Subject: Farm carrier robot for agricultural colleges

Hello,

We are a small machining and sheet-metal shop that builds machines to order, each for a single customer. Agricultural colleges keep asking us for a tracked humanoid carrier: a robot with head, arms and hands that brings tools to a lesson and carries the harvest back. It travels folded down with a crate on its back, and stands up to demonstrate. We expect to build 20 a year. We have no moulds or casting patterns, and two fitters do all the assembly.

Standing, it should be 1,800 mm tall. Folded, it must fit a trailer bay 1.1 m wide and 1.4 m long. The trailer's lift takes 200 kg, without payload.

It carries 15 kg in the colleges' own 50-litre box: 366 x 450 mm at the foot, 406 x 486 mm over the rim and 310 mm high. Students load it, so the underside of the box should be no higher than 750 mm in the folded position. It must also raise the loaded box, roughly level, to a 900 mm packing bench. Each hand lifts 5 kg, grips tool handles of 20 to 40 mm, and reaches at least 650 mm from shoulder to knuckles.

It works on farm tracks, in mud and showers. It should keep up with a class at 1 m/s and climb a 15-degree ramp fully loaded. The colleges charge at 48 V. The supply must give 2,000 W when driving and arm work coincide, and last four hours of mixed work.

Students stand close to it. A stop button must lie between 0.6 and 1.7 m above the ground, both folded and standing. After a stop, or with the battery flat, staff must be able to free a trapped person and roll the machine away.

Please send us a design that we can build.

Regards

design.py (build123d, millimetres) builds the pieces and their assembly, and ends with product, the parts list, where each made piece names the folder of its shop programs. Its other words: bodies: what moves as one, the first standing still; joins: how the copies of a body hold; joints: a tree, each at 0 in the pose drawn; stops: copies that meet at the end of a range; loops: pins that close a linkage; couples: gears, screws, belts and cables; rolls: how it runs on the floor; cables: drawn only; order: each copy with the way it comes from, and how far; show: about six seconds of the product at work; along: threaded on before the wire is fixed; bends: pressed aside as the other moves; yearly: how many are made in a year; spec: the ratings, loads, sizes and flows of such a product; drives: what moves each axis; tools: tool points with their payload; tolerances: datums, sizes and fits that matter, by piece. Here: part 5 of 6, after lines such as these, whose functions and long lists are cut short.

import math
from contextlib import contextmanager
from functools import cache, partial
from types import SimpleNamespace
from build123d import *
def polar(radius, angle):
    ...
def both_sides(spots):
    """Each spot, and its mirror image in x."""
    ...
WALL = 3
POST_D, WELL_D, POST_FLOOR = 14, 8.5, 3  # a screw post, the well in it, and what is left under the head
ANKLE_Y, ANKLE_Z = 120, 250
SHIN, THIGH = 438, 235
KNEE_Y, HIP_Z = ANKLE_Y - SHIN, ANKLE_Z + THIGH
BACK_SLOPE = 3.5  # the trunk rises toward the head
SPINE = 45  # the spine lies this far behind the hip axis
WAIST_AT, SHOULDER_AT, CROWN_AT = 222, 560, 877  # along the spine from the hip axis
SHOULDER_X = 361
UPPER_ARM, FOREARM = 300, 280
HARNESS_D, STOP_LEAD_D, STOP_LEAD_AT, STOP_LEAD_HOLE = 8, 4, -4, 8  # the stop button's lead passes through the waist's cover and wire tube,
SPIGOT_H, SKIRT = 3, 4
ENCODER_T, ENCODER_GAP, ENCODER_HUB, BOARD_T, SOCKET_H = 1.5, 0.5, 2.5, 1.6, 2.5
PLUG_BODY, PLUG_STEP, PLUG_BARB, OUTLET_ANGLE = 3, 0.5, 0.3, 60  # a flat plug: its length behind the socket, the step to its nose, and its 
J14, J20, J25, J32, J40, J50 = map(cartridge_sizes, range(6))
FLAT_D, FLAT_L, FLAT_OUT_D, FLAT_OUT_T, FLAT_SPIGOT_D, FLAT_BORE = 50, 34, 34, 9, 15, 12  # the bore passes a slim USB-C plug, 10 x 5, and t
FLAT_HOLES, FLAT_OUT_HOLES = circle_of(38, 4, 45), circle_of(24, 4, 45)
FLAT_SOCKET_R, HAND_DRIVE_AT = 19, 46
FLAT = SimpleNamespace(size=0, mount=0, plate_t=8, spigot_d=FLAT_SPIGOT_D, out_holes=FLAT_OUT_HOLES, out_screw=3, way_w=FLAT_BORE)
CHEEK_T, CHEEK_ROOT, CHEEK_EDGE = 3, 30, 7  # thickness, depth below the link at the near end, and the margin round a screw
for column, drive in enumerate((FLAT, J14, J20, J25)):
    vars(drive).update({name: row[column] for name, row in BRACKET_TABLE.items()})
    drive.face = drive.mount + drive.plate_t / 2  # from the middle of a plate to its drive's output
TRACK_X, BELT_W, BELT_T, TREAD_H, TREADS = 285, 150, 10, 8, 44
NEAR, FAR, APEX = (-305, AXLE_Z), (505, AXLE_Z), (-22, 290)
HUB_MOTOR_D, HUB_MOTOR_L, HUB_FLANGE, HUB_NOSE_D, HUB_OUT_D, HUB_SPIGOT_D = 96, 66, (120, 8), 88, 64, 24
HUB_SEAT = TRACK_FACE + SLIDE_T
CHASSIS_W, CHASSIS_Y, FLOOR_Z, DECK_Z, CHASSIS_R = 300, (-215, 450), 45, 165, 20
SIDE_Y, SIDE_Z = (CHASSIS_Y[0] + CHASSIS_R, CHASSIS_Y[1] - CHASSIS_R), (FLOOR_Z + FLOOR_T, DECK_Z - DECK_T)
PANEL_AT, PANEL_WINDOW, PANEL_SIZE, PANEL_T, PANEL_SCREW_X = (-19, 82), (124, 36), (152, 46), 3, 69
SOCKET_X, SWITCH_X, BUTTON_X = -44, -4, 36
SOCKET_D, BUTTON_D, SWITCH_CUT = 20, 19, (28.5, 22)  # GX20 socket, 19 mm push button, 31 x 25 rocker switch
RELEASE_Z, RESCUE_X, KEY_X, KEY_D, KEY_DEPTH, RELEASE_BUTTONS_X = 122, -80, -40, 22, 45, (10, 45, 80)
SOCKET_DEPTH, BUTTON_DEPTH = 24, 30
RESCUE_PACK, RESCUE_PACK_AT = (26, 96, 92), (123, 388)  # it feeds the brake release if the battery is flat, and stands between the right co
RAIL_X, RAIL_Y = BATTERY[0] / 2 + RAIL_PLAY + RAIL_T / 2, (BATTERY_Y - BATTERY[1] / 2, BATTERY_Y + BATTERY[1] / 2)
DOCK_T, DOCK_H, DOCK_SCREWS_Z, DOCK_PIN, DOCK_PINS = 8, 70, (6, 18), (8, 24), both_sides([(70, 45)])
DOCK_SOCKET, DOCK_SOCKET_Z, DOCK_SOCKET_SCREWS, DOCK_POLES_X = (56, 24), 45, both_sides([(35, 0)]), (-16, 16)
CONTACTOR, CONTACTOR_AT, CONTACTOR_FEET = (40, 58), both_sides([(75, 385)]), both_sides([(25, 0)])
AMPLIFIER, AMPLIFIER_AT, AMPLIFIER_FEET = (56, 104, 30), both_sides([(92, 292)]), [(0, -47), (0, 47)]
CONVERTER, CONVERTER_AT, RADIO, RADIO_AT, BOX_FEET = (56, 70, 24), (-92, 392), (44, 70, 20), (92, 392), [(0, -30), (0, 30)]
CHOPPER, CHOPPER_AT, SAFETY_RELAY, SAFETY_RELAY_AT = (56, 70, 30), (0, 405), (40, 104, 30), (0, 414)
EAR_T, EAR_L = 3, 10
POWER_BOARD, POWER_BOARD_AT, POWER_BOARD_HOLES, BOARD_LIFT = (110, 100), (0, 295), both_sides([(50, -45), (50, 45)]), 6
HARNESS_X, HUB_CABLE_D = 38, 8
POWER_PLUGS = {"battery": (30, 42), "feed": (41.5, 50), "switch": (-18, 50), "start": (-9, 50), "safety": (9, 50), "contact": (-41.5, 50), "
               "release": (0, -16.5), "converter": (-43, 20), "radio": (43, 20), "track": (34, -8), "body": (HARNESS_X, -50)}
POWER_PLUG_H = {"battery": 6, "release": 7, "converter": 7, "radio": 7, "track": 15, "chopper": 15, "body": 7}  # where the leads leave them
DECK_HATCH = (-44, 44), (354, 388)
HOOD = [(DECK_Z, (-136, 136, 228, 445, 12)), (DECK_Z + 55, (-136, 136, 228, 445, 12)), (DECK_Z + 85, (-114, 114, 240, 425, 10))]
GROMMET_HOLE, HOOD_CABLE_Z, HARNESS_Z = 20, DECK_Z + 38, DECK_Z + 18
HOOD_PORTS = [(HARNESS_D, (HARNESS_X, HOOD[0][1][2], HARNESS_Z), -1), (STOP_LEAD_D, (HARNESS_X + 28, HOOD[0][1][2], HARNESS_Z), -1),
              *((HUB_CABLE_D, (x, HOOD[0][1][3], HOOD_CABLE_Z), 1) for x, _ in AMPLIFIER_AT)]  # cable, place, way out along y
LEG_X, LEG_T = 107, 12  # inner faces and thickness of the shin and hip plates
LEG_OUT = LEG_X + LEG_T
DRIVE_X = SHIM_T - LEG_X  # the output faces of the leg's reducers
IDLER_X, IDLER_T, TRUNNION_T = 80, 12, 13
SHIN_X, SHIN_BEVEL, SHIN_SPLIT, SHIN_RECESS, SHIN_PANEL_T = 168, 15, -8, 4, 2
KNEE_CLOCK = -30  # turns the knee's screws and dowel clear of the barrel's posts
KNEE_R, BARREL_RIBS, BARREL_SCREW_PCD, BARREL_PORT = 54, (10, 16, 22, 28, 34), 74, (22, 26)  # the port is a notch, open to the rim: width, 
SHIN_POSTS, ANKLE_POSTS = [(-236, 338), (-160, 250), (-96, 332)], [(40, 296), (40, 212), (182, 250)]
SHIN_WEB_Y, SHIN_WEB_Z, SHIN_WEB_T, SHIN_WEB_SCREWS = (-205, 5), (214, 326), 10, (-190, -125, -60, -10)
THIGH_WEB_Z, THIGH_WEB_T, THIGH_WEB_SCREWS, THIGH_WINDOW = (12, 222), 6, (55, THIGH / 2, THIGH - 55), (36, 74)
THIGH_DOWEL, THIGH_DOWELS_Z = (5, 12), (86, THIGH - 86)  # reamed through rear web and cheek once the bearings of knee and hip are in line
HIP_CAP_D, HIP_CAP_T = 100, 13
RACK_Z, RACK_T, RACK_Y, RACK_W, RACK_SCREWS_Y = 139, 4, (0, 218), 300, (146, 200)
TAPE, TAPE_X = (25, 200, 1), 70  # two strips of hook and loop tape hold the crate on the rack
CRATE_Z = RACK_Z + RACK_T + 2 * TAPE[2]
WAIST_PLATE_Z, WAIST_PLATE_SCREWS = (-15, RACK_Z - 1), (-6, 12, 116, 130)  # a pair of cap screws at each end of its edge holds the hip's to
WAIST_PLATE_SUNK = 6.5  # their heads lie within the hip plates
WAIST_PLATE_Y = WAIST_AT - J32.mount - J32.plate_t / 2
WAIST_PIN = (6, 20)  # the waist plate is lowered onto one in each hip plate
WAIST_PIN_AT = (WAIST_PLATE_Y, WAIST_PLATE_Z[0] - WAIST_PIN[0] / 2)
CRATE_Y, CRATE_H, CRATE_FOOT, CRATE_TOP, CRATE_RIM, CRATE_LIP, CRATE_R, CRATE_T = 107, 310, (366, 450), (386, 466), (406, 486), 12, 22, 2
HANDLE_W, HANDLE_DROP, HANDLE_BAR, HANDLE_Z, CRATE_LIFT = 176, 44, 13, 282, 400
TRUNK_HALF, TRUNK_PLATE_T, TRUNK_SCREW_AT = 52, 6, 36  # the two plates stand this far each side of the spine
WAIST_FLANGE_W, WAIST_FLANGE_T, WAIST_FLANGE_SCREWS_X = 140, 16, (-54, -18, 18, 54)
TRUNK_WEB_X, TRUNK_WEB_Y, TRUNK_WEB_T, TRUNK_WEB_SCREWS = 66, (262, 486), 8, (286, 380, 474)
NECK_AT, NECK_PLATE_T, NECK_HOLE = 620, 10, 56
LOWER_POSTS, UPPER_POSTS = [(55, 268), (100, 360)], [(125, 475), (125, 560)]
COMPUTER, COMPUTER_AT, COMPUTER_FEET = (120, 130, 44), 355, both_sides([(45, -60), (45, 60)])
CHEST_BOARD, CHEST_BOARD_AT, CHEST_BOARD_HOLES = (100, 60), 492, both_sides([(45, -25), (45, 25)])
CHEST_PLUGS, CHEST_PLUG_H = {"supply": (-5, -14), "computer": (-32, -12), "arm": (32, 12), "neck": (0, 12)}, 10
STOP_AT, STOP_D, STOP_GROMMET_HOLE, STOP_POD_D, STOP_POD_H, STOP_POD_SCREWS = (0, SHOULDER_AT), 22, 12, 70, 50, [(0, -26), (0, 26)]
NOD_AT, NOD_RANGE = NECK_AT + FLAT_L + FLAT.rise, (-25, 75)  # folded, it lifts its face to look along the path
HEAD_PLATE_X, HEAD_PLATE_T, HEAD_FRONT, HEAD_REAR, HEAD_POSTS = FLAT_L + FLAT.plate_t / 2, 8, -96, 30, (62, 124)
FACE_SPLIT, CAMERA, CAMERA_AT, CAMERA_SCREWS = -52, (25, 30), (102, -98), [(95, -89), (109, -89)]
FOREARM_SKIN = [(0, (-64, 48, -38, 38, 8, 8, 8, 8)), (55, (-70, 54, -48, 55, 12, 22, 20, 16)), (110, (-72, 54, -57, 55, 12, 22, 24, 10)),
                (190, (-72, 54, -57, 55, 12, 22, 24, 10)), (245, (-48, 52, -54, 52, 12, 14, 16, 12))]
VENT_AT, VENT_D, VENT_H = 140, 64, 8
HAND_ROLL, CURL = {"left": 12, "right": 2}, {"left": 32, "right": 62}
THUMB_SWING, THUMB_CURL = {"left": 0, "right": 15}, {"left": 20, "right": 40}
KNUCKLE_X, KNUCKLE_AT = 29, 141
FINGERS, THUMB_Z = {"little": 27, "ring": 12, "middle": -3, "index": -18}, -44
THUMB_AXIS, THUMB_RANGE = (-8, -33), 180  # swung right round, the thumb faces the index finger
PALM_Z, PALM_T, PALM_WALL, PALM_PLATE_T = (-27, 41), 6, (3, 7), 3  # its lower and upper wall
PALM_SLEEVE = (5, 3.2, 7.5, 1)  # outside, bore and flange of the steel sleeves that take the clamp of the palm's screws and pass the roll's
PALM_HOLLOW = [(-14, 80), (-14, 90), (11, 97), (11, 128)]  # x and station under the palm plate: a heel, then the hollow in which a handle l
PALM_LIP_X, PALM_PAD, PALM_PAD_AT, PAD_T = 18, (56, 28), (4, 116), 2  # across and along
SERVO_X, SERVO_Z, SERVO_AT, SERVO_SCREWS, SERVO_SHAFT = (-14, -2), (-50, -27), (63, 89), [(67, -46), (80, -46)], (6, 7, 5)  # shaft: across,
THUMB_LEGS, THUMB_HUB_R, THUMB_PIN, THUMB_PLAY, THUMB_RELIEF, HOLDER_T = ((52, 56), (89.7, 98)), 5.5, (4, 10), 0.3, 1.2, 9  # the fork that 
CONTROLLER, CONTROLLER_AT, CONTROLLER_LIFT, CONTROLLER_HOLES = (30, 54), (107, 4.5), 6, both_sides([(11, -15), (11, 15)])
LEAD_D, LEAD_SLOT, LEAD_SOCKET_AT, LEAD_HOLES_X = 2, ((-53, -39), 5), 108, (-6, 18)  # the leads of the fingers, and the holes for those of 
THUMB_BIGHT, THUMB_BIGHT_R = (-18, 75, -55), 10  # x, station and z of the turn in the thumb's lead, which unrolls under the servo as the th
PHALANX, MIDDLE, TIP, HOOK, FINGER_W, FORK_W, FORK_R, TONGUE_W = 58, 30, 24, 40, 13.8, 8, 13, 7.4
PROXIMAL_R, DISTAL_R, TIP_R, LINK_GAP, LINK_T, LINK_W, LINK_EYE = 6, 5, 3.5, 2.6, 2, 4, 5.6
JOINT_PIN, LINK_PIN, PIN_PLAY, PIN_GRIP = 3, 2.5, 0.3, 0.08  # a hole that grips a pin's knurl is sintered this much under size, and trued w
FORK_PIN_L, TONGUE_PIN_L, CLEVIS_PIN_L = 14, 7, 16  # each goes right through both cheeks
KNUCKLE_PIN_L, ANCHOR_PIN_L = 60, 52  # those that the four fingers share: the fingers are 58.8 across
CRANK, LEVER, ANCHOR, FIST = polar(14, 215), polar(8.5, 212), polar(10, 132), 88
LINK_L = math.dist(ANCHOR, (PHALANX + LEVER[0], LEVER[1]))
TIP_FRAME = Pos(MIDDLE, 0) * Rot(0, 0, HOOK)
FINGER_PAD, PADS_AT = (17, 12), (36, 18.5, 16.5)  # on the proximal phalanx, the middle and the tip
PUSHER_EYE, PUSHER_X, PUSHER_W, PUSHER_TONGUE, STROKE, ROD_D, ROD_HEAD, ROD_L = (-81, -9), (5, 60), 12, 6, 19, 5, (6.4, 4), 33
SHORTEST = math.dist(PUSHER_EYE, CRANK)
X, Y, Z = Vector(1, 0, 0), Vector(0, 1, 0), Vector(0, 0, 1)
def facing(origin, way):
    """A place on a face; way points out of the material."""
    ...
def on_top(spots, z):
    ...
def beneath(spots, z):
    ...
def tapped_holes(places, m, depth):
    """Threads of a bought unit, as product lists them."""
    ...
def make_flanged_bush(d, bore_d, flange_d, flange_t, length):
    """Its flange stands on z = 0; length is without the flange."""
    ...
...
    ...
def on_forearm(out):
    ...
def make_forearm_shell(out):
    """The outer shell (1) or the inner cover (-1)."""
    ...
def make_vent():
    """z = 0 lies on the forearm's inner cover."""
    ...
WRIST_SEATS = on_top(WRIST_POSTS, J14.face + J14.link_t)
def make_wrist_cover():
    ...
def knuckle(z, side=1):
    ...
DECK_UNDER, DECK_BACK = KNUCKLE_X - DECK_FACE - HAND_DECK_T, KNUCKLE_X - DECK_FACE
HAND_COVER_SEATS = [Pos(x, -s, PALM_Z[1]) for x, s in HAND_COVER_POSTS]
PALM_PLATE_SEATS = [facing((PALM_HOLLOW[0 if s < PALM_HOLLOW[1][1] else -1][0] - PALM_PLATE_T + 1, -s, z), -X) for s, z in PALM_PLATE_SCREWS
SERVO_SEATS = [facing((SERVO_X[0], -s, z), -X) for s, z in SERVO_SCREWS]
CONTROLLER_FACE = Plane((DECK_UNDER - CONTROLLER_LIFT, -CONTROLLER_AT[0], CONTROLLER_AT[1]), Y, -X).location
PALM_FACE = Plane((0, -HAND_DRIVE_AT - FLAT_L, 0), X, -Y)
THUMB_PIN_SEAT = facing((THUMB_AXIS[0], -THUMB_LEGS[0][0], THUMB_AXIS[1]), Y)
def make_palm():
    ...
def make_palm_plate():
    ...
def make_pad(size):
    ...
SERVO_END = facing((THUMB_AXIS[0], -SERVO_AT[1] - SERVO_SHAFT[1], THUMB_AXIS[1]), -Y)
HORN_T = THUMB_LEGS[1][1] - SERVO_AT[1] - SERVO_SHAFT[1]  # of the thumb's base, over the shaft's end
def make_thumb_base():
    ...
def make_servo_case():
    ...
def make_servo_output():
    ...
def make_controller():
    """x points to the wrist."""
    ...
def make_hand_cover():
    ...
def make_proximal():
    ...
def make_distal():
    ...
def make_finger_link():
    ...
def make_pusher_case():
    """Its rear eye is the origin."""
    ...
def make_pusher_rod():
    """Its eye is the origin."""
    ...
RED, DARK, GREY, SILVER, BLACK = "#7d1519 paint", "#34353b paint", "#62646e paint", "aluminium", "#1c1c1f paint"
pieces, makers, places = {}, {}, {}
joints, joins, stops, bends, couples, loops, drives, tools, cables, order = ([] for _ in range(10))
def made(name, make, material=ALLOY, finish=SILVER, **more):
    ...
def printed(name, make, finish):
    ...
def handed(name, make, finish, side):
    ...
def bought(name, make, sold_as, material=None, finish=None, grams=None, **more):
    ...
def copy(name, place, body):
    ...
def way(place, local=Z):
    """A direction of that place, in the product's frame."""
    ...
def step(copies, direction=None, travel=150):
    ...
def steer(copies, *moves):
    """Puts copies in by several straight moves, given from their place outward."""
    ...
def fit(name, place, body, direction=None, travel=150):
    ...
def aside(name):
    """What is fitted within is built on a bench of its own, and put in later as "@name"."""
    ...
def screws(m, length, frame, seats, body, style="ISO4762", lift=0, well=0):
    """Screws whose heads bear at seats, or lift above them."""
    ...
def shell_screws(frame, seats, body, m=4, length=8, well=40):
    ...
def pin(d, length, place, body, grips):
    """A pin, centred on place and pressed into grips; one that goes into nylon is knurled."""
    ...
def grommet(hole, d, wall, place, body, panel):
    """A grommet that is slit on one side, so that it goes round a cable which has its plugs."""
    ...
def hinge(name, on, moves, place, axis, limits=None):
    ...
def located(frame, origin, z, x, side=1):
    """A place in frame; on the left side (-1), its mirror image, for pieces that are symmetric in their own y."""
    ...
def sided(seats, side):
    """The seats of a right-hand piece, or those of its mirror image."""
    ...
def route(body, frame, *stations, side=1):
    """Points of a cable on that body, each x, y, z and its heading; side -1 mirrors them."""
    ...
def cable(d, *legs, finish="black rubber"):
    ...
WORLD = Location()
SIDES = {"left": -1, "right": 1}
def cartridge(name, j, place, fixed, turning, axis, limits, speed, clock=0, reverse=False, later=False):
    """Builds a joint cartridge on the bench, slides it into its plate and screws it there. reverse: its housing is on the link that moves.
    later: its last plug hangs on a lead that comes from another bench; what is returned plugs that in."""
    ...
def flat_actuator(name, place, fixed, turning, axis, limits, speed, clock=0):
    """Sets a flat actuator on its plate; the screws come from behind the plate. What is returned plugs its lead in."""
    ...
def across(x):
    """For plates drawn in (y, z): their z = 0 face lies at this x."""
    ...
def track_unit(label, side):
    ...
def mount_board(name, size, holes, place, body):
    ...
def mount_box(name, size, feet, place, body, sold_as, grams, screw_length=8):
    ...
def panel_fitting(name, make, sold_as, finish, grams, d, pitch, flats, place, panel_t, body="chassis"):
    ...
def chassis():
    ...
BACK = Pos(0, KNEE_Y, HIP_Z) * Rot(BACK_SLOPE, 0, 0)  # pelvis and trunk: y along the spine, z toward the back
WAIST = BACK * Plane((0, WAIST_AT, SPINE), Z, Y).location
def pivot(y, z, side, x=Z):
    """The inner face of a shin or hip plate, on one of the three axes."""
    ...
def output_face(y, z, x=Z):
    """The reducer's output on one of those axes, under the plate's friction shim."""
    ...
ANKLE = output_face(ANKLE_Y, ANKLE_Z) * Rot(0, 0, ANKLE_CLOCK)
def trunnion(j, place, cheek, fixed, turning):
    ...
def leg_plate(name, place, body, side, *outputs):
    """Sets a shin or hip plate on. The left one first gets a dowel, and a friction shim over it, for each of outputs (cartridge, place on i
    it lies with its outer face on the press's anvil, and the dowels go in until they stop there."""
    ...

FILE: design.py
def thigh():
    knee = Pos(0, KNEE_Y, ANKLE_Z)
    with aside("thigh") as group:
        driven = fit(made("Thigh drive cheek", partial(make_thigh_cheek, True)), knee * Plane((DRIVE_X + J40.mount + J40.plate_t, 0, 0), -Y, -X).location, "thigh")
        plug_in = cartridge("knee", J40, output_face(KNEE_Y, ANKLE_Z, -Z), "thigh", "shin", X, (0, 90), 12, KNEE_CLOCK, reverse=True, later=True)
        cartridge("hip", J40, output_face(KNEE_Y, HIP_Z), "thigh", "pelvis", X, (-30, 120), 12, -BACK_SLOPE)
        cheek = fit(made("Thigh idler cheek", partial(make_thigh_cheek, False)), knee * across(IDLER_X), "thigh", X, 30)
        for end in (-1, 1):
            face = knee * Plane((0, J40.plate_r + THIGH_WEB_T if end > 0 else -J40.plate_r, 0), X, -Y).location
            fit(made("Thigh web", make_thigh_web), face, "thigh", Y * end, 30)
            for place in on_top(THIGH_DOWELS, 0) if end < 0 else []:
                pin(*THIGH_DOWEL, face * place, "thigh", cheek if place.position.X > 0 else driven)
            screws(5, 16, face, beneath(THIGH_WEB_HOLES, 0) if end > 0 else on_top(THIGH_WEB_HOLES, THIGH_WEB_T), "thigh")
        trunnion(J40, pivot(KNEE_Y, ANKLE_Z, 1) * Rot(0, 0, KNEE_CLOCK), cheek, "thigh", "shin")
        trunnion(J40, BACK * pivot(0, 0, 1), cheek, "thigh", "pelvis")
        for end, name in ((-1, "Column rear shell"), (1, "Column front shell")):
            fit(printed(name, partial(make_column_shell, end), RED), knee, "thigh", Y * end, 110)
            shell_screws(knee, on_thigh(end), "thigh")
    return group, plug_in


def shin():
    column, plug_in = thigh()
    for side in (-1, 1):
        leg_plate(made("Shin plate", make_shin_plate, finish=GREY), across(min(side * LEG_X, side * LEG_OUT)), "shin", side,
                  (J50, pivot(ANKLE_Y, ANKLE_Z, -1)), (J40, pivot(KNEE_Y, ANKLE_Z, -1, -Z) * Rot(0, 0, KNEE_CLOCK)))
        screws(10, 25, pivot(ANKLE_Y, ANKLE_Z, side), on_top(J50.out_holes, LEG_T), "shin")
        if side < 0:
            step([column], X, 20)
            step([copy(made("Shin web", make_shin_web, finish=DARK), Pos(0, 0, z - SHIN_WEB_T / 2), "shin") for z in SHIN_WEB_Z], X, 30)
        screws(8, 25, pivot(KNEE_Y, ANKLE_Z, side) * Rot(0, 0, KNEE_CLOCK), on_top(J40.out_holes, LEG_T), "shin")
        screws(6, 25, WORLD, sided(on_shin([(y, z) for y in SHIN_WEB_SCREWS for z in SHIN_WEB_Z]), side), "shin")
    plug_in(LEG_OUT + LEG_X + J40.end_z + J40.plug.nose)  # the lead from the ankle, through the knee's trunnion
    for side in (-1, 1):
        barrel = pivot(KNEE_Y, ANKLE_Z, side, -Z * side) * Pos(0, 0, LEG_T)
        fit(printed("Knee barrel", make_knee_barrel, "#7c7f8c paint"), barrel, "shin", X * side, 30)
        shell_screws(barrel, BARREL_SEATS, "shin", 4, 10)
        cover = fit(handed("shin cover", partial(make_shin_cover, True), GREY, side), WORLD, "shin", X * side, 70)
        fit(handed("ankle cover", partial(make_shin_cover, False), GREY, side), WORLD, "shin", X * side, 70)
        shell_screws(WORLD, sided(on_shin(SHIN_POSTS + ANKLE_POSTS), side), "shin", 4, 10)
        floor = SHIN_X - SHIN_RECESS
        joins.append([fit(made("Shin panel", make_shin_panel, "aluminium 5052-H32", RED), across(min(side * floor, side * (floor + SHIN_PANEL_T))), "shin", X * side, 20), cover, "glue"])


def waist():
    fit(made("Waist plate", make_waist_plate, finish=BLACK), WAIST * Pos(0, 0, -J32.mount - J32.plate_t), "pelvis")
    return cartridge("waist", J32, WAIST, "pelvis", "trunk", way(BACK, Y), (-90, 90), 30, later=True)


def pelvis(upper_body, plug_in):
    for label, side in SIDES.items():
        plate = leg_plate(made(f"{label.title()} hip plate", partial(make_hip_plate, side)), BACK * across(min(side * LEG_X, side * LEG_OUT)), "pelvis", side, (J40, BACK * pivot(0, 0, -1)))
        pin(*WAIST_PIN, BACK * facing((side * (LEG_OUT - WAIST_PIN[1] / 2), *WAIST_PIN_AT), X * side), "pelvis", plate)
        face = BACK * pivot(0, 0, side) * Pos(0, 0, LEG_T)
        screws(8, 25, face, on_top(J40.out_holes, 0), "pelvis")
        fit(printed("Hip cap", make_hip_cap, RED), face, "pelvis", X * side, 30)
        screws(3, 16, face, on_top(HIP_CAP_HOLES, HIP_CAP_T - 3.5), "pelvis")
    fit(printed("Pelvis cover", make_pelvis_cover, RED), BACK, "pelvis", way(BACK, Y), 150)
    step([upper_body], way(BACK), 300)
    screws(6, 20, BACK, [facing((side * (LEG_OUT - WAIST_PLATE_SUNK), WAIST_PLATE_Y, z), X * side) for side in (-1, 1) for z in WAIST_PLATE_SCREWS], "pelvis", well=10)
    plug_in(70)  # the lead from the hip, from below
    shell_screws(BACK, PELVIS_SEATS, "pelvis", 4, 10)
    rack = fit(made("Rack", make_rack, finish=DARK), BACK * Pos(0, 0, RACK_Z), "pelvis", way(BACK), 20)
    screws(5, 12, BACK, on_top(RACK_SCREWS, RACK_Z + RACK_T), "pelvis", "ISO10642")
    pile = bought("Loop tape", make_tape, "self-adhesive loop tape, 25 wide", "PA6", "black plastic", 2)
    for side in (-1, 1):
        joins.append([fit(pile, BACK * Pos(side * TAPE_X, CRATE_Y, RACK_Z + RACK_T), "pelvis", way(BACK), 20), rack, "glue"])


def crate():
    place, sold_as = BACK * Pos(0, CRATE_Y, CRATE_Z), "storage box 50 l, polypropylene, with two folding handles"
    handle = bought("Crate handle", make_crate_handle, sold_as, "PP", "black plastic", 45, prop=True)
    hooks = bought("Hook tape", make_tape, "polypropylene hook tape for ultrasonic welding, 25 wide", "PP", "white plastic", 2, prop=True)
    with aside("crate") as group:
        box = copy(bought("Crate", make_crate, sold_as, "PP", "clear", 1300, prop=True), place, "crate")
        step([box] + [copy(handle, place * Rot(0, 0, turn) * Pos(0, -CRATE_TOP[1] / 2 - 0.5, HANDLE_Z), "crate") for turn in (0, 180)])
        for side in (-1, 1):
            joins.append([fit(hooks, place * Pos(side * TAPE_X, 0, -TAPE[2]), "crate", way(BACK, -Z), 20), box, "weld"])
    step([group], way(BACK), 60)
    joints.append({"name": "crate", "type": "slide", "on": "pelvis", "moves": "crate", "at": list(place.position), "axis": list(way(BACK)), "range": [0, CRATE_LIFT], "loose": True})


NECK = BACK * Plane((0, NECK_AT, SPINE), X, Y).location
NOD = BACK * Pos(0, NOD_AT, SPINE)
STOP_POD = BACK * Pos(*STOP_AT, SPINE + TRUNK_HALF + TRUNK_PLATE_T)


def pitch_face(side):
    return located(BACK, (SHOULDER_X - J25.rise, SHOULDER_AT, SPINE), X, Y, side)


def on_chest(y):
    """The outer face of the chest plate, where the electronics lie under the front shells."""
    return BACK * Plane((0, y, SPINE - TRUNK_HALF - TRUNK_PLATE_T), -X, -Z).location


def trunk():
    back, lower, upper = way(BACK), SPINE - TRUNK_HALF, SPINE + TRUNK_HALF

    def plate_screws(end):
        screws(5, 16, BACK, on_trunk(TRUNK_SCREWS, end), "trunk")
        screws(4, 12, BACK, on_trunk(WEB_SCREWS, end), "trunk")

    fit(made("Waist flange", make_waist_flange, finish=BLACK), WAIST, "trunk", way(WAIST), 20)
    screws(6, 25, WAIST, on_top(J32.out_holes, WAIST_FLANGE_T), "trunk")
    with aside("neck") as neck:
        fit(made("Neck plate", make_neck_plate, finish=BLACK), NECK * Pos(0, 0, -NECK_PLATE_T), "trunk")
        plug_in = flat_actuator("neck yaw", NECK, "trunk", "neck", way(NECK), (-90, 90), 60)
        screws(3, 16, NECK, beneath(FLAT_HOLES, -NECK_PLATE_T), "trunk")
    with aside("trunk frame") as frame:
        fit(made("Trunk plate", make_trunk_plate, finish=BLACK), BACK * Pos(0, 0, lower - TRUNK_PLATE_T), "trunk")
        step([neck], back, 120)
        step([copy(made("Shoulder plate", make_shoulder_plate, finish=BLACK), pitch_face(side) * Pos(0, 0, -J25.mount - J25.plate_t), "trunk") for side in (-1, 1)], back, 20)
        step([copy(made("Trunk web", make_trunk_web, finish=BLACK), BACK * Pos(0, 0, SPINE) * across(side * TRUNK_WEB_X - TRUNK_WEB_T / 2), "trunk") for side in (-1, 1)], back, 20)
        plate_screws(-1)
        back_plate = fit("Trunk plate", BACK * Pos(0, 0, upper), "trunk", back, 20)
        plate_screws(1)
        grommet(STOP_GROMMET_HOLE, STOP_LEAD_D, TRUNK_PLATE_T, STOP_POD, "trunk", back_plate)
    step([frame], way(WAIST), 30)
    for end in (-1, 1):
        screws(6, 16, BACK, on_trunk(WAIST_FLANGE_SCREWS, end), "trunk")
    mount_box("Computer", COMPUTER, COMPUTER_FEET, on_chest(COMPUTER_AT), "trunk", "fanless computer 48 V 25 W, with CAN, USB and wireless network", 700)
    mount_board("Chest board", CHEST_BOARD, CHEST_BOARD_HOLES, on_chest(CHEST_BOARD_AT), "trunk")
    plug_in()
    with aside("stop pod") as pod:
        fit(printed("Stop pod", make_stop_pod, "#e3b80e paint"), STOP_POD, "trunk")
        sold_as, top = "sealed mushroom emergency stop switch for a 22 mm hole, two NC contacts, twist release", STOP_POD * Pos(0, 0, STOP_POD_H)
        panel_fitting("Stop button", make_stop_button, sold_as, "red plastic", 28, STOP_D, 1.5, 26, top, WALL, "trunk")
        fit(bought("Stop contacts", make_stop_contacts, sold_as, "PA6", "grey plastic", 28), top, "trunk", -back, 60)
    step([pod], back, 20)
    shell_screws(STOP_POD, on_top(STOP_POD_SCREWS, 0), "trunk", well=STOP_POD_H + 40)
    for label, side in SIDES.items():
        cartridge(label + " shoulder pitch", J25, pitch_face(side), "trunk", label + " shoulder", way(BACK, X), (-30, 170), 60)
        fit(handed("back shell", make_back_shell, DARK, side), BACK, "trunk", back, 180)
        fit(handed("yoke", make_yoke, GREY, side), BACK, "trunk", X * side, 320)
        shell_screws(BACK, sided(on_trunk(LOWER_POSTS + UPPER_POSTS, 1), side), "trunk")
    for name, chest in (("Belly shell", False), ("Chest shell", True)):
        fit(printed(name, partial(make_front_shell, chest), RED), BACK, "trunk", -back, 50)
    shell_screws(BACK, on_trunk(both_sides(LOWER_POSTS + UPPER_POSTS), -1), "trunk", well=120)


def head():
    flange, drive = located(BACK, (0, NECK_AT + FLAT_L, SPINE), Y, Z), located(NOD, (FLAT.plate_t / 2, 0, 0), X, Y)
    with aside("neck fork") as fork:
        foot = fit(made("Neck flange", make_neck_flange, finish=BLACK), flange, "neck")
        bush = bought("Cable bush", partial(make_spacer, FLAT_SPIGOT_D + PIN_GRIP, FLAT_BORE, 4), f"nylon cable bush {FLAT_SPIGOT_D} x {FLAT_BORE} x 4", "PA6", "black plastic", 0.2)
        joins.append([fit(bush, flange * Pos(0, 0, 2.3), "neck", way(flange, -Z), 15), foot, "press"])
        fit(made("Flat mount", make_flat_mount, finish=BLACK), drive * Pos(0, 0, -FLAT.plate_t), "neck", way(flange), 20)
        screws(FLAT.edge_screw, 10, flange, beneath(both_sides([(FLAT.edge_at, 0)]), FLAT.edge_screw + 0.5), "neck")
    step([fork], way(flange), 20)
    screws(FLAT.out_screw, FLAT.flange_screw_length, flange, on_top(FLAT_OUT_HOLES, FLAT.flange_t - FLAT.out_screw - 0.5), "neck")
    plug_in = flat_actuator("neck pitch", drive, "neck", "head", way(BACK, X), NOD_RANGE, 60)
    screws(3, 16, drive, beneath(FLAT_HOLES, -FLAT.plate_t), "neck")
    plug_in()
    face = NOD * across(HEAD_PLATE_X)
    with aside("head plate") as plate:
        fit(made("Head plate", make_head_plate), face, "head")
        fit(bought("Camera", make_camera, "stereo depth camera 76 x 25 x 30, USB 5 V 2 W, its lead with a slim USB-C plug 10 x 5", "aluminium", "black paint", 75,
                   threads=tapped_holes([facing((HEAD_PLATE_X, y, z), X) for y, z in CAMERA_SCREWS], 3, 6)), NOD, "head", -X, 20)
        screws(3, 12, face, on_top(CAMERA_SCREWS, HEAD_PLATE_T), "head")
    step([plate], X, 20)
    screws(3, 12, face, on_top(FLAT_OUT_HOLES, HEAD_PLATE_T), "head")
    for end, name, finish in ((1, "Skull shell", RED), (-1, "Face shell", DARK)):
        fit(printed(name, partial(make_head_shell, end), finish), NOD, "head", way(BACK) * end, 130)
        shell_screws(NOD, on_head(end), "head", 4, 10)


def bracket(name, j, output, seat, body):
    """A bracket on an output; the next cartridge goes to seat."""
    ahead = way(output).cross(way(seat))
    place = Plane(output.position, ahead, way(output)).location
    fit(made(name, partial(make_bracket, j), finish=BLACK), place, body, way(output), 20)
    screws(j.out_screw, j.flange_screw_length, place, on_top(j.out_holes, j.flange_t), body)

@contextmanager
def link(name, j, output, seat, body):
    """A link on an output, with the plate that hangs in its groove, and its cheeks; the next drive is fitted to that plate within.
    The output's lead is drawn through the link's bore and slot as it goes on. A cartridge's port points away from the link, to the channel's open side."""
    reach, after = link_reach(j)
    plate = "Flat mount" if after is FLAT else made(f"Ring plate {after.size}", partial(make_ring_plate, after), finish=BLACK)
    with aside(body + " link") as group:
        fit(plate, seat * Pos(0, 0, -after.mount - after.plate_t) * Rot(0, 0, 0 if after is FLAT else 180), body)
        yield
        fit(made(name + " link", partial(make_link, j)), output, body, way(output), 20)
        screws(after.edge_screw, after.link_edge_length, output, on_top([(reach, side * after.edge_at) for side in (-1, 1)], j.link_t), body)
    step([group], way(output), 120)
    screws(j.out_screw, j.link_screw_length, output, on_top(j.out_holes, j.link_t), body)
    for side in (-1, 1) if j.cheek_screws else ():
        face = output * Plane.XZ.offset(j.link_half if side < 0 else -j.link_half - CHEEK_T).location
        fit(made(name + " cheek", partial(make_cheek, j)), face, body, way(output, Y * side), 15)
        screws(*j.cheek_screw, face, on_top(cheek_holes(j), CHEEK_T) if side < 0 else beneath(cheek_holes(j), 0), body, "ISO7380")


def arm_frames(label, side):
    """The middles of shoulder, elbow and wrist, the hand, the output face of each cartridge, and the seat of the hand's flat actuator."""
    f = SimpleNamespace(shoulder=BACK * Pos(side * SHOULDER_X, SHOULDER_AT, SPINE), pitch=pitch_face(side))
    f.elbow = f.shoulder * Pos(0, -UPPER_ARM)
    f.wrist = f.elbow * Pos(0, -FOREARM)
    f.hand = f.wrist * Rot(0, -side * HAND_ROLL[label], 0)
    pivot = Pos(side * THUMB_AXIS[0], 0, THUMB_AXIS[1])
    f.thumb = f.hand * pivot * Rot(0, side * THUMB_SWING[label], 0) * pivot.inverse()
    f.roll, f.twist = located(f.shoulder, (0, 0, J25.face), Z, X, side), located(f.elbow, (0, J20.rise, 0), -Y, Z, side)
    f.bend, f.turn = located(f.elbow, (J20.face, 0, 0), X, -Y, side), located(f.wrist, (0, J14.rise, 0), -Y, X, side)
    f.flex, f.spin = located(f.wrist, (0, 0, J14.face), Z, -Y, side), located(f.wrist, (0, -HAND_DRIVE_AT, 0), -Y, -Z, side)
    return f


def arm(label, side):
    f, outward = arm_frames(label, side), X * side
    shoulder, upper, elbow, forearm, wrist, root = (f"{label} {name}" for name in ("shoulder", "upper arm", "elbow fork", "forearm", "wrist fork", "hand root"))
    bracket("Shoulder bracket", J25, f.pitch, f.roll, shoulder)
    cartridge(label + " shoulder roll", J25, f.roll, shoulder, upper, way(BACK) * side, (-5, 85), 60, 90)
    with link("Upper arm", J25, located(f.shoulder, (0, 0, J25.face), Z, -Y), f.twist, upper):
        plug_in = cartridge(label + " arm twist", J20, f.twist, upper, elbow, way(BACK, Y) * side, (-90, 90), 90, later=True)
    plug_in()
    bracket("Elbow bracket", J20, f.twist, f.bend, elbow)
    cartridge(label + " elbow", J20, f.bend, elbow, forearm, X, (0, 95), 90)
    with link("Forearm", J20, f.bend, f.turn, forearm):
        plug_in = cartridge(label + " forearm twist", J14, f.turn, forearm, wrist, way(BACK, Y) * side, (-150, 150), 120, later=True)
    plug_in()
    bracket("Wrist bracket", J14, f.turn, f.flex, wrist)
    cartridge(label + " wrist", J14, f.flex, wrist, root, way(BACK) * -side, (0, 95), 120)
    with link("Hand", J14, f.flex, f.spin, root):
        plug_in = flat_actuator(label + " hand roll", f.spin, root, label + " hand", way(BACK, Y) * side, (-150 + HAND_ROLL[label], 150 + HAND_ROLL[label]), 120, side * HAND_ROLL[label])
        screws(3, 16, f.spin, beneath(FLAT_HOLES, -FLAT.plate_t), root)
    plug_in(way(f.spin, -Z) * FLAT.plate_t, outward * 60)
    for out, name in ((1, "upper arm rear shell"), (-1, "upper arm front shell")):
        fit(handed(name, partial(make_upper_arm_shell, out), RED, side), f.shoulder, upper, way(BACK) * out, 130)
        shell_screws(f.shoulder, on_upper_arm(out), upper, 4, 10, 110)
    fit(handed("guard", make_guard, RED, side), f.shoulder, upper, outward, 90)
    screws(2.9, 13, f.shoulder, sided(GUARD_SEATS, side), upper, "TAPPING", POST_FLOOR, 50)
    fit(handed("forearm shell", partial(make_forearm_shell, 1), RED, side), f.elbow, forearm, outward, 100)
    cover = fit(handed("forearm cover", partial(make_forearm_shell, -1), GREY, side), f.elbow, forearm, -outward, 85)
    shell_screws(f.elbow, sided(on_forearm(1) + on_forearm(-1), side), forearm, 4, 10, 110)
    joins.append([fit(printed("Vent", make_vent, BLACK), located(f.elbow, (FOREARM_SKIN[2][1][0], -VENT_AT, 0), -X, Y, side), forearm, -outward, 15), cover, "glue"])
    fit(handed("wrist cover", make_wrist_cover, RED, side), f.wrist, root, outward, 90)
    shell_screws(f.wrist, WRIST_SEATS, root, 3, 8)
    hand(label, side, f.hand, f.thumb)


def pusher_line(curl):
    """From an actuator's rear eye to the crank of a finger with this curl."""
    return Vector(CRANK).rotate(Axis.Z, curl) - Vector(PUSHER_EYE)


def pusher_frame(place, curl):
    line = pusher_line(curl)
    return place * Pos(PUSHER_EYE) * Rot(0, 0, math.degrees(math.atan2(line.Y, line.X)))


def finger(name, place, on, curl):
    """A finger with its actuator, built on the bench and pushed onto its lug."""
    bearing_of = lambda v: math.degrees(math.atan2(v.Y, v.X))
    anchor, middle, radius, reach = Vector(ANCHOR), Vector(polar(PHALANX, curl)), Vector(LEVER).length, pusher_line(curl).length
    span = anchor - middle
    lever = bearing_of(span) + math.degrees(math.acos((radius ** 2 + span.length ** 2 - LINK_L ** 2) / (2 * radius * span.length)))
    eye, axis, barrel = middle + Vector(polar(radius, lever)), way(place), pusher_frame(place, curl)
    near, far, crank = place * Rot(0, 0, curl), place * Pos(middle) * Rot(0, 0, lever - bearing_of(Vector(LEVER))), barrel * Pos(reach, 0)
    case, rod, first, second, tie = (f"{name} {part}" for part in ("case", "rod", "proximal", "distal", "link"))
    sold_as = f"micro linear actuator 12 V, stroke {STROKE}, 110 N, 18 mm/s, self-locking lead screw, with position sensor"
    on_face = lambda frame, x, y: frame * Plane((x, y, 0), X, Y).location
    with aside(name) as group:
        distal = fit(printed("Distal phalanx", make_distal, "#55575e paint"), far, second)
        along = place * Pos(anchor) * Rot(0, 0, bearing_of(eye - anchor))
        fit(made("Finger link", make_finger_link, "stainless steel 304", "stainless steel"), along * Pos(0, 0, -LINK_T / 2), tie, way(along, -X), 12)
        pin(LINK_PIN, TONGUE_PIN_L, place * Pos(eye), second, distal)
        proximal = fit(printed("Proximal phalanx", make_proximal, DARK), near, first, way(along, -X), 80)
        pin(JOINT_PIN, FORK_PIN_L, place * Pos(middle), first, proximal)
        for frame, x, y, body, onto in zip((near, far, far * TIP_FRAME), PADS_AT, (PROXIMAL_R, DISTAL_R, DISTAL_R), (first, second, second), (proximal, distal, distal)):
            pad = copy(made("Finger pad", partial(make_pad, FINGER_PAD), "rubber NBR", "black rubber"), on_face(frame, x, y), body)
            joins.append([step([pad], axis, 20)[0], onto, "glue"])
        pusher = step([copy(bought("Finger actuator case", make_pusher_case, sold_as, "aluminium", "black paint", 22), barrel, case),
                       copy(bought("Finger actuator rod", make_pusher_rod, sold_as, "stainless steel 303", "stainless steel", 5), crank, rod)], way(barrel, -X), 30)
        pin(LINK_PIN, FORK_PIN_L, crank, first, proximal)
    step([group], way(place, (X - Y / 4).normalized()), 100)
    travel = [SHORTEST - reach, SHORTEST + STROKE - reach]
    hinge(case, on, case, barrel, axis)
    joints.append({"name": name, "type": "slide", "on": case, "moves": rod, "at": list(crank.position), "axis": list(way(barrel, X)), "range": travel})
    stops.extend({"joint": name, "at": end, "between": pusher} for end in travel)
    hinge(first, on, first, place, axis)
    hinge(second, first, second, place * Pos(middle), axis)
    hinge(tie, on, tie, place * Pos(anchor), axis)
    loops.append({"between": [tie, second], "at": list((place * Pos(eye)).position), "axis": list(axis)})
    loops.append({"between": [first, rod], "at": list(crank.position), "axis": list(axis)})
    drives.append({"joint": name, "by": pusher, "rated": 110, "peak": 160, "speed": 18, "brake": True})  # it holds by its self-locking screw


def hand(label, side, place, swung):
    body, thumb = label + " hand", label + " thumb base"
    ahead, inward = way(place, -Y), way(place, X * -side)
    sold_as, shift = "micro servo 12 V, 23 x 12 x 26, 0.4 N m, steel gears, two ball bearings", Pos((side - 1) * THUMB_AXIS[0], 0, 0)
    turned = swung * shift
    with aside(thumb) as fork:
        base = fit(handed("thumb base", make_thumb_base, DARK, side), swung, thumb)
        servo = steer([copy(bought("Thumb servo case", make_servo_case, sold_as, "aluminium", "black paint", 17), place * shift, body),
                       copy(bought("Thumb servo output", make_servo_output, sold_as, "stainless steel 303", "stainless steel", 2, threads=tapped_holes([SERVO_END], 2, 6)), turned, thumb)],
                      -ahead * (SERVO_SHAFT[1] - 0.4), inward * 30)
        screws(2, 6, turned, [SERVO_END * Pos(0, 0, HORN_T)], thumb)
    with aside(body) as frame:
        palm = fit(handed("palm", make_palm, DARK, side), place, body)
        sleeve = bought("Palm sleeve", partial(make_flanged_bush, *PALM_SLEEVE, PALM_T), f"knurled flanged compression limiter for M3, {PALM_SLEEVE[0]} x {PALM_T}, flange {PALM_SLEEVE[2]}",
                        "stainless steel 303", "stainless steel", 0.8)
        seats = [place * PALM_FACE.location * seat for seat in beneath(FLAT_OUT_HOLES, PALM_T + PALM_SLEEVE[3])]
        joins.extend([name, palm, "press"] for name in step([copy(sleeve, seat, body) for seat in seats], ahead, 10))
        step([fork], way(place, -Z), 50)
        screws(2.2, 19, place, sided(SERVO_SEATS, side), body, "TAPPING")
        pin(*THUMB_PIN, place * shift * THUMB_PIN_SEAT * Pos(0, 0, -THUMB_PIN[1] / 2), body, palm)
    step([frame], ahead, 40)
    screws(3, 12, place * PALM_FACE.location, on_top(FLAT_OUT_HOLES, PALM_T + PALM_SLEEVE[3]), body)
    hinge(label + " thumb swing", body, thumb, turned * SERVO_END, ahead * -side, (-THUMB_SWING[label], THUMB_RANGE - THUMB_SWING[label]))
    drives.append({"joint": label + " thumb swing", "by": servo, "rated": 0.4, "peak": 1, "speed": 90})
    board = place * located(Location(), CONTROLLER_FACE.position, -X, Y, side)
    fit(bought("Hand controller", make_controller, "controller for five linear actuators with position sensors and one servo, 48 V to 12 V, 1 A each, with CAN, and a release input that opens the fingers", "FR4", "green plastic", 12), board, body, inward, 50)
    screws(2.2, 6.5, board, on_top(CONTROLLER_HOLES, BOARD_T), body, "TAPPING")
    for name, z in FINGERS.items():
        finger(f"{label} {name} finger", place * knuckle(z, side), body, CURL[label])
    for d, length, spot in ((JOINT_PIN, KNUCKLE_PIN_L, (0, 0)), (LINK_PIN, ANCHOR_PIN_L, ANCHOR), (JOINT_PIN, KNUCKLE_PIN_L, PUSHER_EYE)):
        pin(d, length, place * Pos((knuckle(sum(FINGERS.values()) / len(FINGERS), side) * Pos(spot)).position), body, palm)
    root = swung * knuckle(THUMB_Z, side)
    finger(label + " thumb", root, thumb, THUMB_CURL[label])
    for d, length, spot in ((JOINT_PIN, FORK_PIN_L, (0, 0)), (LINK_PIN, TONGUE_PIN_L, ANCHOR), (JOINT_PIN, CLEVIS_PIN_L, PUSHER_EYE)):
        pin(d, length, root * Pos(spot) * Rot(90 - 90 * side, 0, 0), thumb, base)
    with aside(label + " palm plate") as group:
        plate = fit(handed("palm plate", make_palm_plate, DARK, side), place, body)
        pad = located(place, (PALM_HOLLOW[-1][0] - PALM_PLATE_T, -PALM_PAD_AT[1], PALM_PAD_AT[0]), -X, Z, side)
        joins.append([fit(made("Palm pad", partial(make_pad, PALM_PAD), "rubber NBR", "black rubber"), pad, body, inward, 30), plate, "glue"])
    step([group], way(place), 75)
    screws(2.9, 9.5, place, sided(PALM_PLATE_SEATS, side), body, "TAPPING")
    fit(handed("hand cover", make_hand_cover, RED, side), place, body, way(place, X * side), 50)
    screws(2.9, 9.5, place, sided(HAND_COVER_SEATS, side), body, "TAPPING", POST_FLOOR)
    tools.append({"on": palm, "at": list((place * Pos(0, -KNUCKLE_AT + 20, 0)).position), "payload_kg": 5})


def from_tube(j, place, fixed, turning):
    """From the clamp in a drive's board, through its wire tube, to the seal in its output, where the jacket begins.
    Between the two the lead has no jacket: its fine-stranded PTFE cores lie side by side, with the slack to wind round each other as the joint turns."""
    x = j.tube_leads[0][0]
    return route(fixed, place, (x, 0, j.board_z - BOARD_T, Z)) + route(turning, place, (x, 0, SPIGOT_H, Z))


def from_rear(j, place, body, heading=-Z):
    """The first point of a cable that leaves the plug on a drive's axis."""
    return route(body, place, (*(Vector(0, 0, j.end_z - j.plug.out / 2) + heading * j.plug.out / 2), heading))


def to_rear(j, place, body):
    return route(body, place, (0, 0, j.end_z - j.plug.out, Z))


def to_plug(j, place, body, heading):
    """The last point of a cable that reaches a drive's plug with this heading."""
    end = Vector(j.port) - Vector((1 + heading.X) * j.plug.out, heading.Y * j.plug.w, heading.Z * j.plug.h) / 2
    return route(body, place, (*end, heading))


def wire_chassis():
    base, board = partial(route, "chassis", WORLD), partial(route, "chassis", Pos(*POWER_BOARD_AT, DECK_Z + BOARD_LIFT + BOARD_T))
    plug = lambda name, heading, side=1: board((*POWER_PLUGS[name], POWER_PLUG_H.get(name, 3), heading), side=side)
    pole_y, pole_z, (stud_x, stud_y), stud_z = RAIL_Y[1] + DOCK_T + 16, SIDE_Z[0] + DOCK_SOCKET_Z, CONTACTOR_AT[0], SIDE_Z[0] + 78
    rear, under, hatch, relay = RAIL_Y[0], SIDE_Z[1] - 5, sum(DECK_HATCH[1]) / 2, SAFETY_RELAY_AT[1] - SAFETY_RELAY[0] / 2
    cable(6, base((DOCK_POLES_X[1], pole_y, pole_z, Y), (46, 364, stud_z - 14, X + Z), (stud_x - 4.5, stud_y - 11, stud_z, X)), finish="red rubber")
    cable(6, base((stud_x - 4.5, stud_y + 11, stud_z, -X), (4.5 - stud_x, stud_y + 11, stud_z, -X)), finish="red rubber")
    cable(6, base((4.5 - stud_x, stud_y - 11, stud_z - 10, X), (-30, hatch, 155, Z)), plug("battery", -Y, -1), finish="red rubber")
    cable(6, base((DOCK_POLES_X[0], pole_y, pole_z, Y), (0, 366, pole_z + 20, X + Z), (30, hatch, 155, Z)), plug("battery", -Y))
    cable(2.5, base((4, pole_y, pole_z + 8, Y), (20, 358, 128, X + Z), (38, hatch - 8, 156, Z)), plug("feed", -Y), finish="red rubber")
    cable(5, plug("chopper", Z), base((0, 280, DECK_Z + 52, Y), (-2, hatch + 9, DECK_Z + 10, -Z), (-2, hatch + 12, 120, -Z), (-2, CHOPPER_AT[1] - 12, SIDE_Z[0] + CHOPPER[2], -Z)))
    cable(5, base((PANEL_AT[0] + SOCKET_X, CHASSIS_Y[0] + 26, PANEL_AT[1], Y), (PANEL_AT[0] + SOCKET_X, rear, PANEL_AT[1], Y)))
    for name, x, depth in (("switch", PANEL_AT[0] + SWITCH_X, 28), ("start", PANEL_AT[0] + BUTTON_X, 32)):
        at = POWER_PLUGS[name][0]
        cable(4, plug(name, Y), base((at, hatch - 3, SIDE_Z[1] + 8, -Z), (at, 350, under, -Y), (x, rear, under, -Y), (x, rear - 16, 118, -Z), (x, CHASSIS_Y[0] + depth, PANEL_AT[1], -Y)))
    x = POWER_PLUGS["contact"][0]
    cable(3, plug("contact", Y), base((x + 2, hatch - 6, SIDE_Z[1] + 6, -Z), (x + 2, hatch, 100, -Z), (CONTACTOR[0] / 2 - stud_x, stud_y, 82, -X)))  # the second contactor's make contact
    station = partial(route, "chassis", RELEASE)
    cable(5, plug("release", Z), base((12, 300, DECK_Z + 42, Y), (17, hatch - 8, SIDE_Z[1] + 6, -Z), (14, hatch + 6, RELEASE_Z + 10, Y - Z)), station((KEY_X, 0, -KEY_DEPTH, Z)))
    pack = RESCUE_PACK[0] / 2 - RESCUE_PACK_AT[0]
    cable(3, station((RESCUE_X - SOCKET_D / 2, 0, 4 - SOCKET_DEPTH, -X), (pack, 0, 4 - SOCKET_DEPTH, -X)))
    cable(4, station((pack, 0, 9 - KEY_DEPTH, X), (KEY_X - KEY_D / 2, 0, 9 - KEY_DEPTH, X)))  # the pack's output, and its charge from the key switch's live terminal
    terminals = [(KEY_X, KEY_D), *((x, BUTTON_D) for x in RELEASE_BUTTONS_X)]
    for (a, from_d), (b, to_d) in zip(terminals, terminals[1:]):  # the supply from the key switch, on through each button's break contact, and each make contact's core back
        cable(3, station((a + from_d / 2, 0, 4 - BUTTON_DEPTH, X), (b - to_d / 2, 0, 4 - BUTTON_DEPTH, X)))
    x = POWER_PLUGS["safety"][0]
    cable(5, plug("safety", Y), base((x, relay, DECK_Z + 14, Y)))
    for side, name, (x, y), size in ((-1, "converter", CONVERTER_AT, CONVERTER), (1, "radio", RADIO_AT, RADIO)):
        cable(3, plug(name, Z), base((48, 335, DECK_Z + 30, Y), side=side), base((x - side * size[0] / 2, y - 14, DECK_Z + 9, X * side)))
        cable(3, base((20, relay, DECK_Z + 12, -Y), (20, hatch + 11, 160, -Z), (24, hatch + 12, 112, -Z), (stud_x - CONTACTOR[0] / 2, stud_y, 92, X), side=side))  # coil and mirror contact
        amplifier, y = AMPLIFIER_AT[0]
        cable(7, plug("track", Z, side), base((61, y - 5, DECK_Z + 57, X), (amplifier - 4, y - 5, DECK_Z + AMPLIFIER[2], -Z), side=side))
        wall, motor = HOOD[0][1][3], TRACK_X - HUB_SEAT - HUB_MOTOR_L / 2
        cable(HUB_CABLE_D, base((amplifier, y + AMPLIFIER[1] / 2 - EAR_L, DECK_Z + 20, Y), (amplifier, 374, HOOD_CABLE_Z, Y), (amplifier, wall - 8, HOOD_CABLE_Z, Y), (amplifier, wall + 6, HOOD_CABLE_Z, Y),
                                (146, FAR[0] - 4, HOOD_CABLE_Z - 4, X), (motor - 14, FAR[0], FAR[1] + HUB_MOTOR_D / 2, -Z), side=side))
    cable(3, base((SAFETY_RELAY[1] / 2 - EAR_L, SAFETY_RELAY_AT[1], DECK_Z + 12, X), (RADIO_AT[0] - RADIO[0] / 2, SAFETY_RELAY_AT[1], DECK_Z + 12, X)))  # the radio's stop contacts
    wall = HOOD[0][1][2]
    cable(HARNESS_D, plug("body", -Y), base((HARNESS_X, wall + 6, HARNESS_Z, -Y), (HARNESS_X, wall - 14, HARNESS_Z, -Y), (HARNESS_X, ANKLE_Y + 4, DECK_Z + 10, -Y)),
          to_plug(J50, ANKLE, "chassis", -Y))


def beside_shin(x, z):
    """From the ankle's trunnion, under the shin's covers, into the knee's; x and z set a cable beside the other."""
    beside = LEG_OUT + BARREL_PORT[1] + x
    return route("shin", Pos(0, 0, ANKLE_Z + z), (LEG_OUT, ANKLE_Y, 0, X), (beside, ANKLE_Y - 26, 0, -Y), (beside, 20, 0, -Y), (beside, -150, 36, -Y), (beside, KNEE_Y + KNEE_R + 12, 0, -Y),
                 (beside, KNEE_Y + 26, 0, -Y), (LEG_OUT, KNEE_Y, 0, -X))


def wire_stop():
    """The stop button's two channels have a lead of their own, beside the harness; like it, it has loose cores in the waist's wire tube."""
    (x, wall, z), inside = HOOD_PORTS[1][1], partial(route, "trunk", BACK * Pos(0, 0, SPINE))
    cable(STOP_LEAD_D, route("chassis", WORLD, (36, SAFETY_RELAY_AT[1] - SAFETY_RELAY[0] / 2, DECK_Z + 24, -Y), (58, 352, DECK_Z + 20, -Y), (59, 256, z - 4, -Y), (x, wall + 6, z, -Y), (x, wall - 14, z, -Y),
                             (74, ANKLE_Y + 50, ANKLE_Z - 40, Z - Y), (74, ANKLE_Y, ANKLE_Z - 24, Z), (IDLER_X + 8, ANKLE_Y, ANKLE_Z - 7, X)),
          beside_shin(0, -6.5), route("thigh", Pos(0, KNEE_Y, ANKLE_Z), (IDLER_X + 8, -3, -8, -X), (74, -20, 6, Z), (74, -18, 150, Z), (74, -16, THIGH + 30, Z), (56, -4, THIGH + 62, Y / 2 - X + Z / 3), (30, 16, THIGH + 73, Y - X)),
          route("pelvis", BACK, (14, 80, SPINE + 8, Y - X - Z)), route("pelvis", WAIST, (STOP_LEAD_AT, 0, J32.end_z - 6, Z), (STOP_LEAD_AT, 0, J32.tube_z, Z)),
          route("trunk", WAIST, (STOP_LEAD_AT, 0, SPIGOT_H, Z), (STOP_LEAD_AT, 0, 30, Z)), inside((12, 360, 10, Y), (0, STOP_AT[1] - 40, 20, Y)),
          route("trunk", STOP_POD, (0, 0, -TRUNK_PLATE_T - 3, Z), (0, 0, STOP_POD_H - 47, Z)))


def wire_body():
    knee, hip = output_face(KNEE_Y, ANKLE_Z, -Z), output_face(KNEE_Y, HIP_Z)
    cable(HARNESS_D, from_rear(J50, ANKLE, "chassis"), beside_shin(0, 0), to_rear(J40, knee, "thigh"))
    cable(HARNESS_D, route("thigh", knee, (J40.port[0] - J40.plug.out, 0, J40.port[2], -X)), to_plug(J40, hip, "thigh", X))
    cable(HARNESS_D, from_rear(J40, hip, "thigh", X), route("thigh", Pos(0, KNEE_Y, HIP_Z), (70, 4, 32, Z + Y / 4), (48, 16, 58, Y / 3 - X + Z / 3), (16, 28, 70, Y - X)), route("pelvis", BACK, (-24, 76, 62, Y / 2 - X - Z), (-36, 88, 16, Y / 4 - Z)),
          to_plug(J32, WAIST, "pelvis", Y))
    board, inside = partial(route, "trunk", on_chest(CHEST_BOARD_AT) * Pos(0, 0, BOARD_LIFT + BOARD_T)), partial(route, "trunk", BACK * Pos(0, 0, SPINE))
    plug = lambda name, heading, side=1: board((*CHEST_PLUGS[name], CHEST_PLUG_H, heading), side=side)
    computer, front = COMPUTER_AT + COMPUTER[1] / 2 - EAR_L, -TRUNK_HALF - TRUNK_PLATE_T
    window = computer + 24
    cable(HARNESS_D, from_tube(J32, WAIST, "pelvis", "trunk"), inside((0, 270, 3, Y), (0, window - 50, 0, Y), (0, window, front, -Z), (0, window, front - 20, -Z)), plug("supply", -Z))
    x = -CHEST_PLUGS["computer"][0]
    cable(4, plug("computer", Z), inside((x, computer + 40, front - 34, -Y), (x, computer, front - 24, -Y)))
    for side in (-1, 1):
        cable(5, plug("arm", Z, -side), inside((76, 548, front - 18, Z), (76, 548, front + 10, Z), (130, 516, 0, X), side=side), to_plug(J25, pitch_face(side), "trunk", Z))
    from_board = lambda x: plug("neck", Z) + inside((x, 566, front - 18, Z), (x, 566, front + 10, Z))
    cable(3, from_board(-36), inside((-FLAT_SOCKET_R, 596, 0, Y), (-FLAT_SOCKET_R, NECK_AT - PLUG_BODY, 0, Y)))
    neck = lambda z: inside((0, 596, z, Y), (0, NECK_AT, z, Y)) + route("neck", NOD, (0, -30, z, Y), (0, -16, z, Y))
    cable(3, from_board(36), neck(1.6), route("neck", NOD, (-12, -2, 2, -X), (-24, -10, 2, -Y), (-14, -FLAT_SOCKET_R, 0, X), (FLAT.plate_t / 2 - PLUG_BODY, -FLAT_SOCKET_R, 0, X)))
    cable(3, inside((-18, computer, front - 24, Y), (-18, window, front, Z), (-12, window + 50, -4, Y)), neck(-1.6), route("head", NOD, (-16, 20, -4, Y), (-16, CAMERA_AT[0], CAMERA_AT[1] + CAMERA[1] / 2, -Z)))

def wire_arm(label, side):
    f, on = arm_frames(label, side), lambda name: f"{label} {name}"
    cable(5, from_tube(J25, f.pitch, "trunk", on("shoulder")), route(on("shoulder"), f.shoulder, (-44, 0, -19, -Z), side=side), to_plug(J25, f.roll, on("shoulder"), -Z))
    cable(5, from_tube(J25, f.roll, on("shoulder"), on("upper arm")), route(on("upper arm"), f.shoulder, (0, -18, 58.5, -Y), (0, -48, 58, -Y), (0, -100, 12, -Y - 2 * Z), side=side),
          to_plug(J20, f.twist, on("upper arm"), Z))
    cable(4, from_tube(J20, f.twist, on("upper arm"), on("elbow fork")), route(on("elbow fork"), f.elbow, (-16, 37, 0, -X), side=side), to_plug(J20, f.bend, on("elbow fork"), -Z))
    cable(4, from_tube(J20, f.bend, on("elbow fork"), on("forearm")), route(on("forearm"), f.elbow, (47, -14, 0, -Y), (47, -42, 0, -Y), (10, -100, 0, -Y - X), side=side),
          to_plug(J14, f.turn, on("forearm"), Z))
    cable(3, from_tube(J14, f.turn, on("forearm"), on("wrist fork")), route(on("wrist fork"), f.wrist, (0, 30, -13, -Z), side=side), to_plug(J14, f.flex, on("wrist fork"), -Z))
    root, palm, socket = partial(route, on("hand root"), f.wrist, side=side), partial(route, on("hand"), f.hand, side=side), PLUG_BODY - HAND_DRIVE_AT
    cable(3, from_tube(J14, f.flex, on("wrist fork"), on("hand root")), root((0, -12, 38.5, -Y), (-1, -39, FLAT_SOCKET_R, -Y), (-1, socket, FLAT_SOCKET_R, -Y)))
    top, base, low = CONTROLLER_FACE.position.X - BOARD_T - 4, PALM_FACE.origin.Y, PALM_Z[0]
    # As in the wire tubes, the lead through the hand roll has no jacket: its fine-stranded PTFE cores wind round each other in the bore
    cable(3, root((1, socket, FLAT_SOCKET_R, Y), (2, socket + 9, FLAT_SOCKET_R / 2, -Z), (0, socket, 0, -Y)),
          palm((0, base - 2, 0, -Y), (top, base - 13.5, 0, X)))
    # Five cores to each actuator, for its motor and its position sensor, and three to the servo
    hole, (servo_x, thumb_x) = base - PALM_T - LEAD_D, LEAD_HOLES_X
    cable(LEAD_D, palm((servo_x, hole, low, Z), (servo_x + 2, hole, low + 6, X + Z), (top, -94, -18, X)))
    from_case = lambda name, place, curl: route(on(name + " case"), pusher_frame(place, curl), (LEAD_SLOT[0][0] - PUSHER_EYE[0], PUSHER_W / 2, 0, X + 2 * Y))
    for name, z in FINGERS.items():
        cable(LEAD_D, from_case(name + " finger", f.hand * knuckle(z, side), CURL[label]), palm((DECK_UNDER - 3.5, -LEAD_SOCKET_AT, z, -Y)))
    (x, station, z), r = THUMB_BIGHT, THUMB_BIGHT_R
    cable(LEAD_D, route(on("thumb case"), pusher_frame(f.thumb * knuckle(THUMB_Z, side), THUMB_CURL[label]), (LEAD_SLOT[0][0] - PUSHER_EYE[0], PUSHER_W / 2, 0, Y)),
          route(on("thumb base"), f.thumb, (22, -station, THUMB_Z - 3, Y - Z / 2), (12, r - station, z + 2, -X - Z / 2), side=side),
          palm((x, -station, z, -Y), (x + r, -station - r, z, X), (thumb_x - r, -station - r, z + 1, X + Z / 2), (thumb_x, hole, low - 1, Z), (top + 2, -94, -18, Z - Y)))


chassis()
shin()
sprockets = [track_unit(label, side) for label, side in SIDES.items()]
with aside("upper body") as upper_body:
    plug_in_waist = waist()
    trunk()
    head()
    for label, side in SIDES.items():
        arm(label, side)
        wire_arm(label, side)
pelvis(upper_body, plug_in_waist)
crate()
wire_chassis()
wire_body()
wire_stop()


def copies(name):
    piece = makers[name]()
    return [place * piece for place in places[name]]


if __name__ == "__main__":
    assembly = Compound(children=[
        *copies("Floor"),  # Floor
        *copies("Chassis side"),  # Chassis side
        *copies("Standoff"),  # Standoff
        *copies("Heavy washer"),  # Heavy washer
        *copies("Cap screw M10x25"),  # Cap screw M10x25
        *copies("Button screw M5x12"),  # Button screw M5x12
        *copies("Battery dock"),  # Battery dock
        *copies("Pin 8x24"),  # Pin 8x24
        *copies("Battery socket"),  # Battery socket
        *copies("Cap screw M4x10"),  # Cap screw M4x10
        *copies("Battery rail"),  # Battery rail
        *copies("Cap screw M5x20"),  # Cap screw M5x20
        *copies("Brake chopper"),  # Brake chopper
        *copies("Cap screw M4x6"),  # Cap screw M4x6
        *copies("Contactor"),  # Contactor
        *copies("Rescue pack"),  # Rescue pack
        *copies("Button screw M4x10"),  # Button screw M4x10
        *copies("Deck"),  # Deck
        *copies("Ankle drive cheek"),  # Ankle drive cheek
        *copies("Ankle idler cheek"),  # Ankle idler cheek
        *copies("Pin 6x16"),  # Pin 6x16
        *copies("Cap screw M8x20"),  # Cap screw M8x20
        *copies("Reducer ring 50"),  # Reducer ring 50
        *copies("Reducer output 50"),  # Reducer output 50
        *copies("Wave generator 50"),  # Wave generator 50
        *copies("Rotor shaft 50"),  # Rotor shaft 50
        *copies("Cap screw M4x12"),  # Cap screw M4x12
        *copies("Motor rotor 50"),  # Motor rotor 50
        *copies("Tube bush 50"),  # Tube bush 50
        *copies("Wire tube 50"),  # Wire tube 50
        *copies("Motor housing 50"),  # Motor housing 50
        *copies("Lead sleeve 50"),  # Lead sleeve 50
        *copies("Motor stator 50"),  # Motor stator 50
        *copies("Flanged bearing 50x65 outer ring"),  # Flanged bearing 50x65 outer ring
        *copies("Flanged bearing 50x65 inner ring"),  # Flanged bearing 50x65 inner ring
        *copies("Brake body 50"),  # Brake body 50
        *copies("Brake disc 50"),  # Brake disc 50
        *copies("Cap screw M4x25"),  # Cap screw M4x25
        *copies("Motor encoder ring 50"),  # Motor encoder ring 50
        *copies("Shaft nut 50"),  # Shaft nut 50
        *copies("Output encoder ring 50"),  # Output encoder ring 50
        *copies("Servo drive 50"),  # Servo drive 50
        *copies("Tube seal 50"),  # Tube seal 50
        *copies("Cover O-ring 50"),  # Cover O-ring 50
        *copies("Joint cover 50"),  # Joint cover 50
        *copies("Cap screw M4x50"),  # Cap screw M4x50
        *copies("Cap screw M6x35"),  # Cap screw M6x35
        *copies("Pin 10x24"),  # Pin 10x24
        *copies("Harness plug"),  # Harness plug
        *copies("Trunnion 50"),  # Trunnion 50
        *copies("Bearing 50x65 outer ring"),  # Bearing 50x65 outer ring
        *copies("Bearing 50x65 inner ring"),  # Bearing 50x65 inner ring
        *copies("Tower cover"),  # Tower cover
        *copies("Track amplifier"),  # Track amplifier
        *copies("Cap screw M4x8"),  # Cap screw M4x8
        *copies("Converter"),  # Converter
        *copies("Radio"),  # Radio
        *copies("Safety relay"),  # Safety relay
        *copies("Board spacer"),  # Board spacer
        *copies("Power board"),  # Power board
        *copies("Cap screw M3x12"),  # Cap screw M3x12
        *copies("Button screw M6x20"),  # Button screw M6x20
        *copies("Battery"),  # Battery
        *copies("Cap screw M6x16"),  # Cap screw M6x16
        *copies("Rear end"),  # Rear end
        *copies("Panel"),  # Panel
        *copies("Button screw M3x6"),  # Button screw M3x6
        *copies("Charge socket"),  # Charge socket
        *copies("Charge socket nut"),  # Charge socket nut
        *copies("Start button"),  # Start button
        *copies("Start button nut"),  # Start button nut
        *copies("Main switch"),  # Main switch
        *copies("Front end"),  # Front end
        *copies("Rescue socket"),  # Rescue socket
        *copies("Rescue socket nut"),  # Rescue socket nut
        *copies("Release key switch"),  # Release key switch
        *copies("Release key switch nut"),  # Release key switch nut
        *copies("Release button"),  # Release button
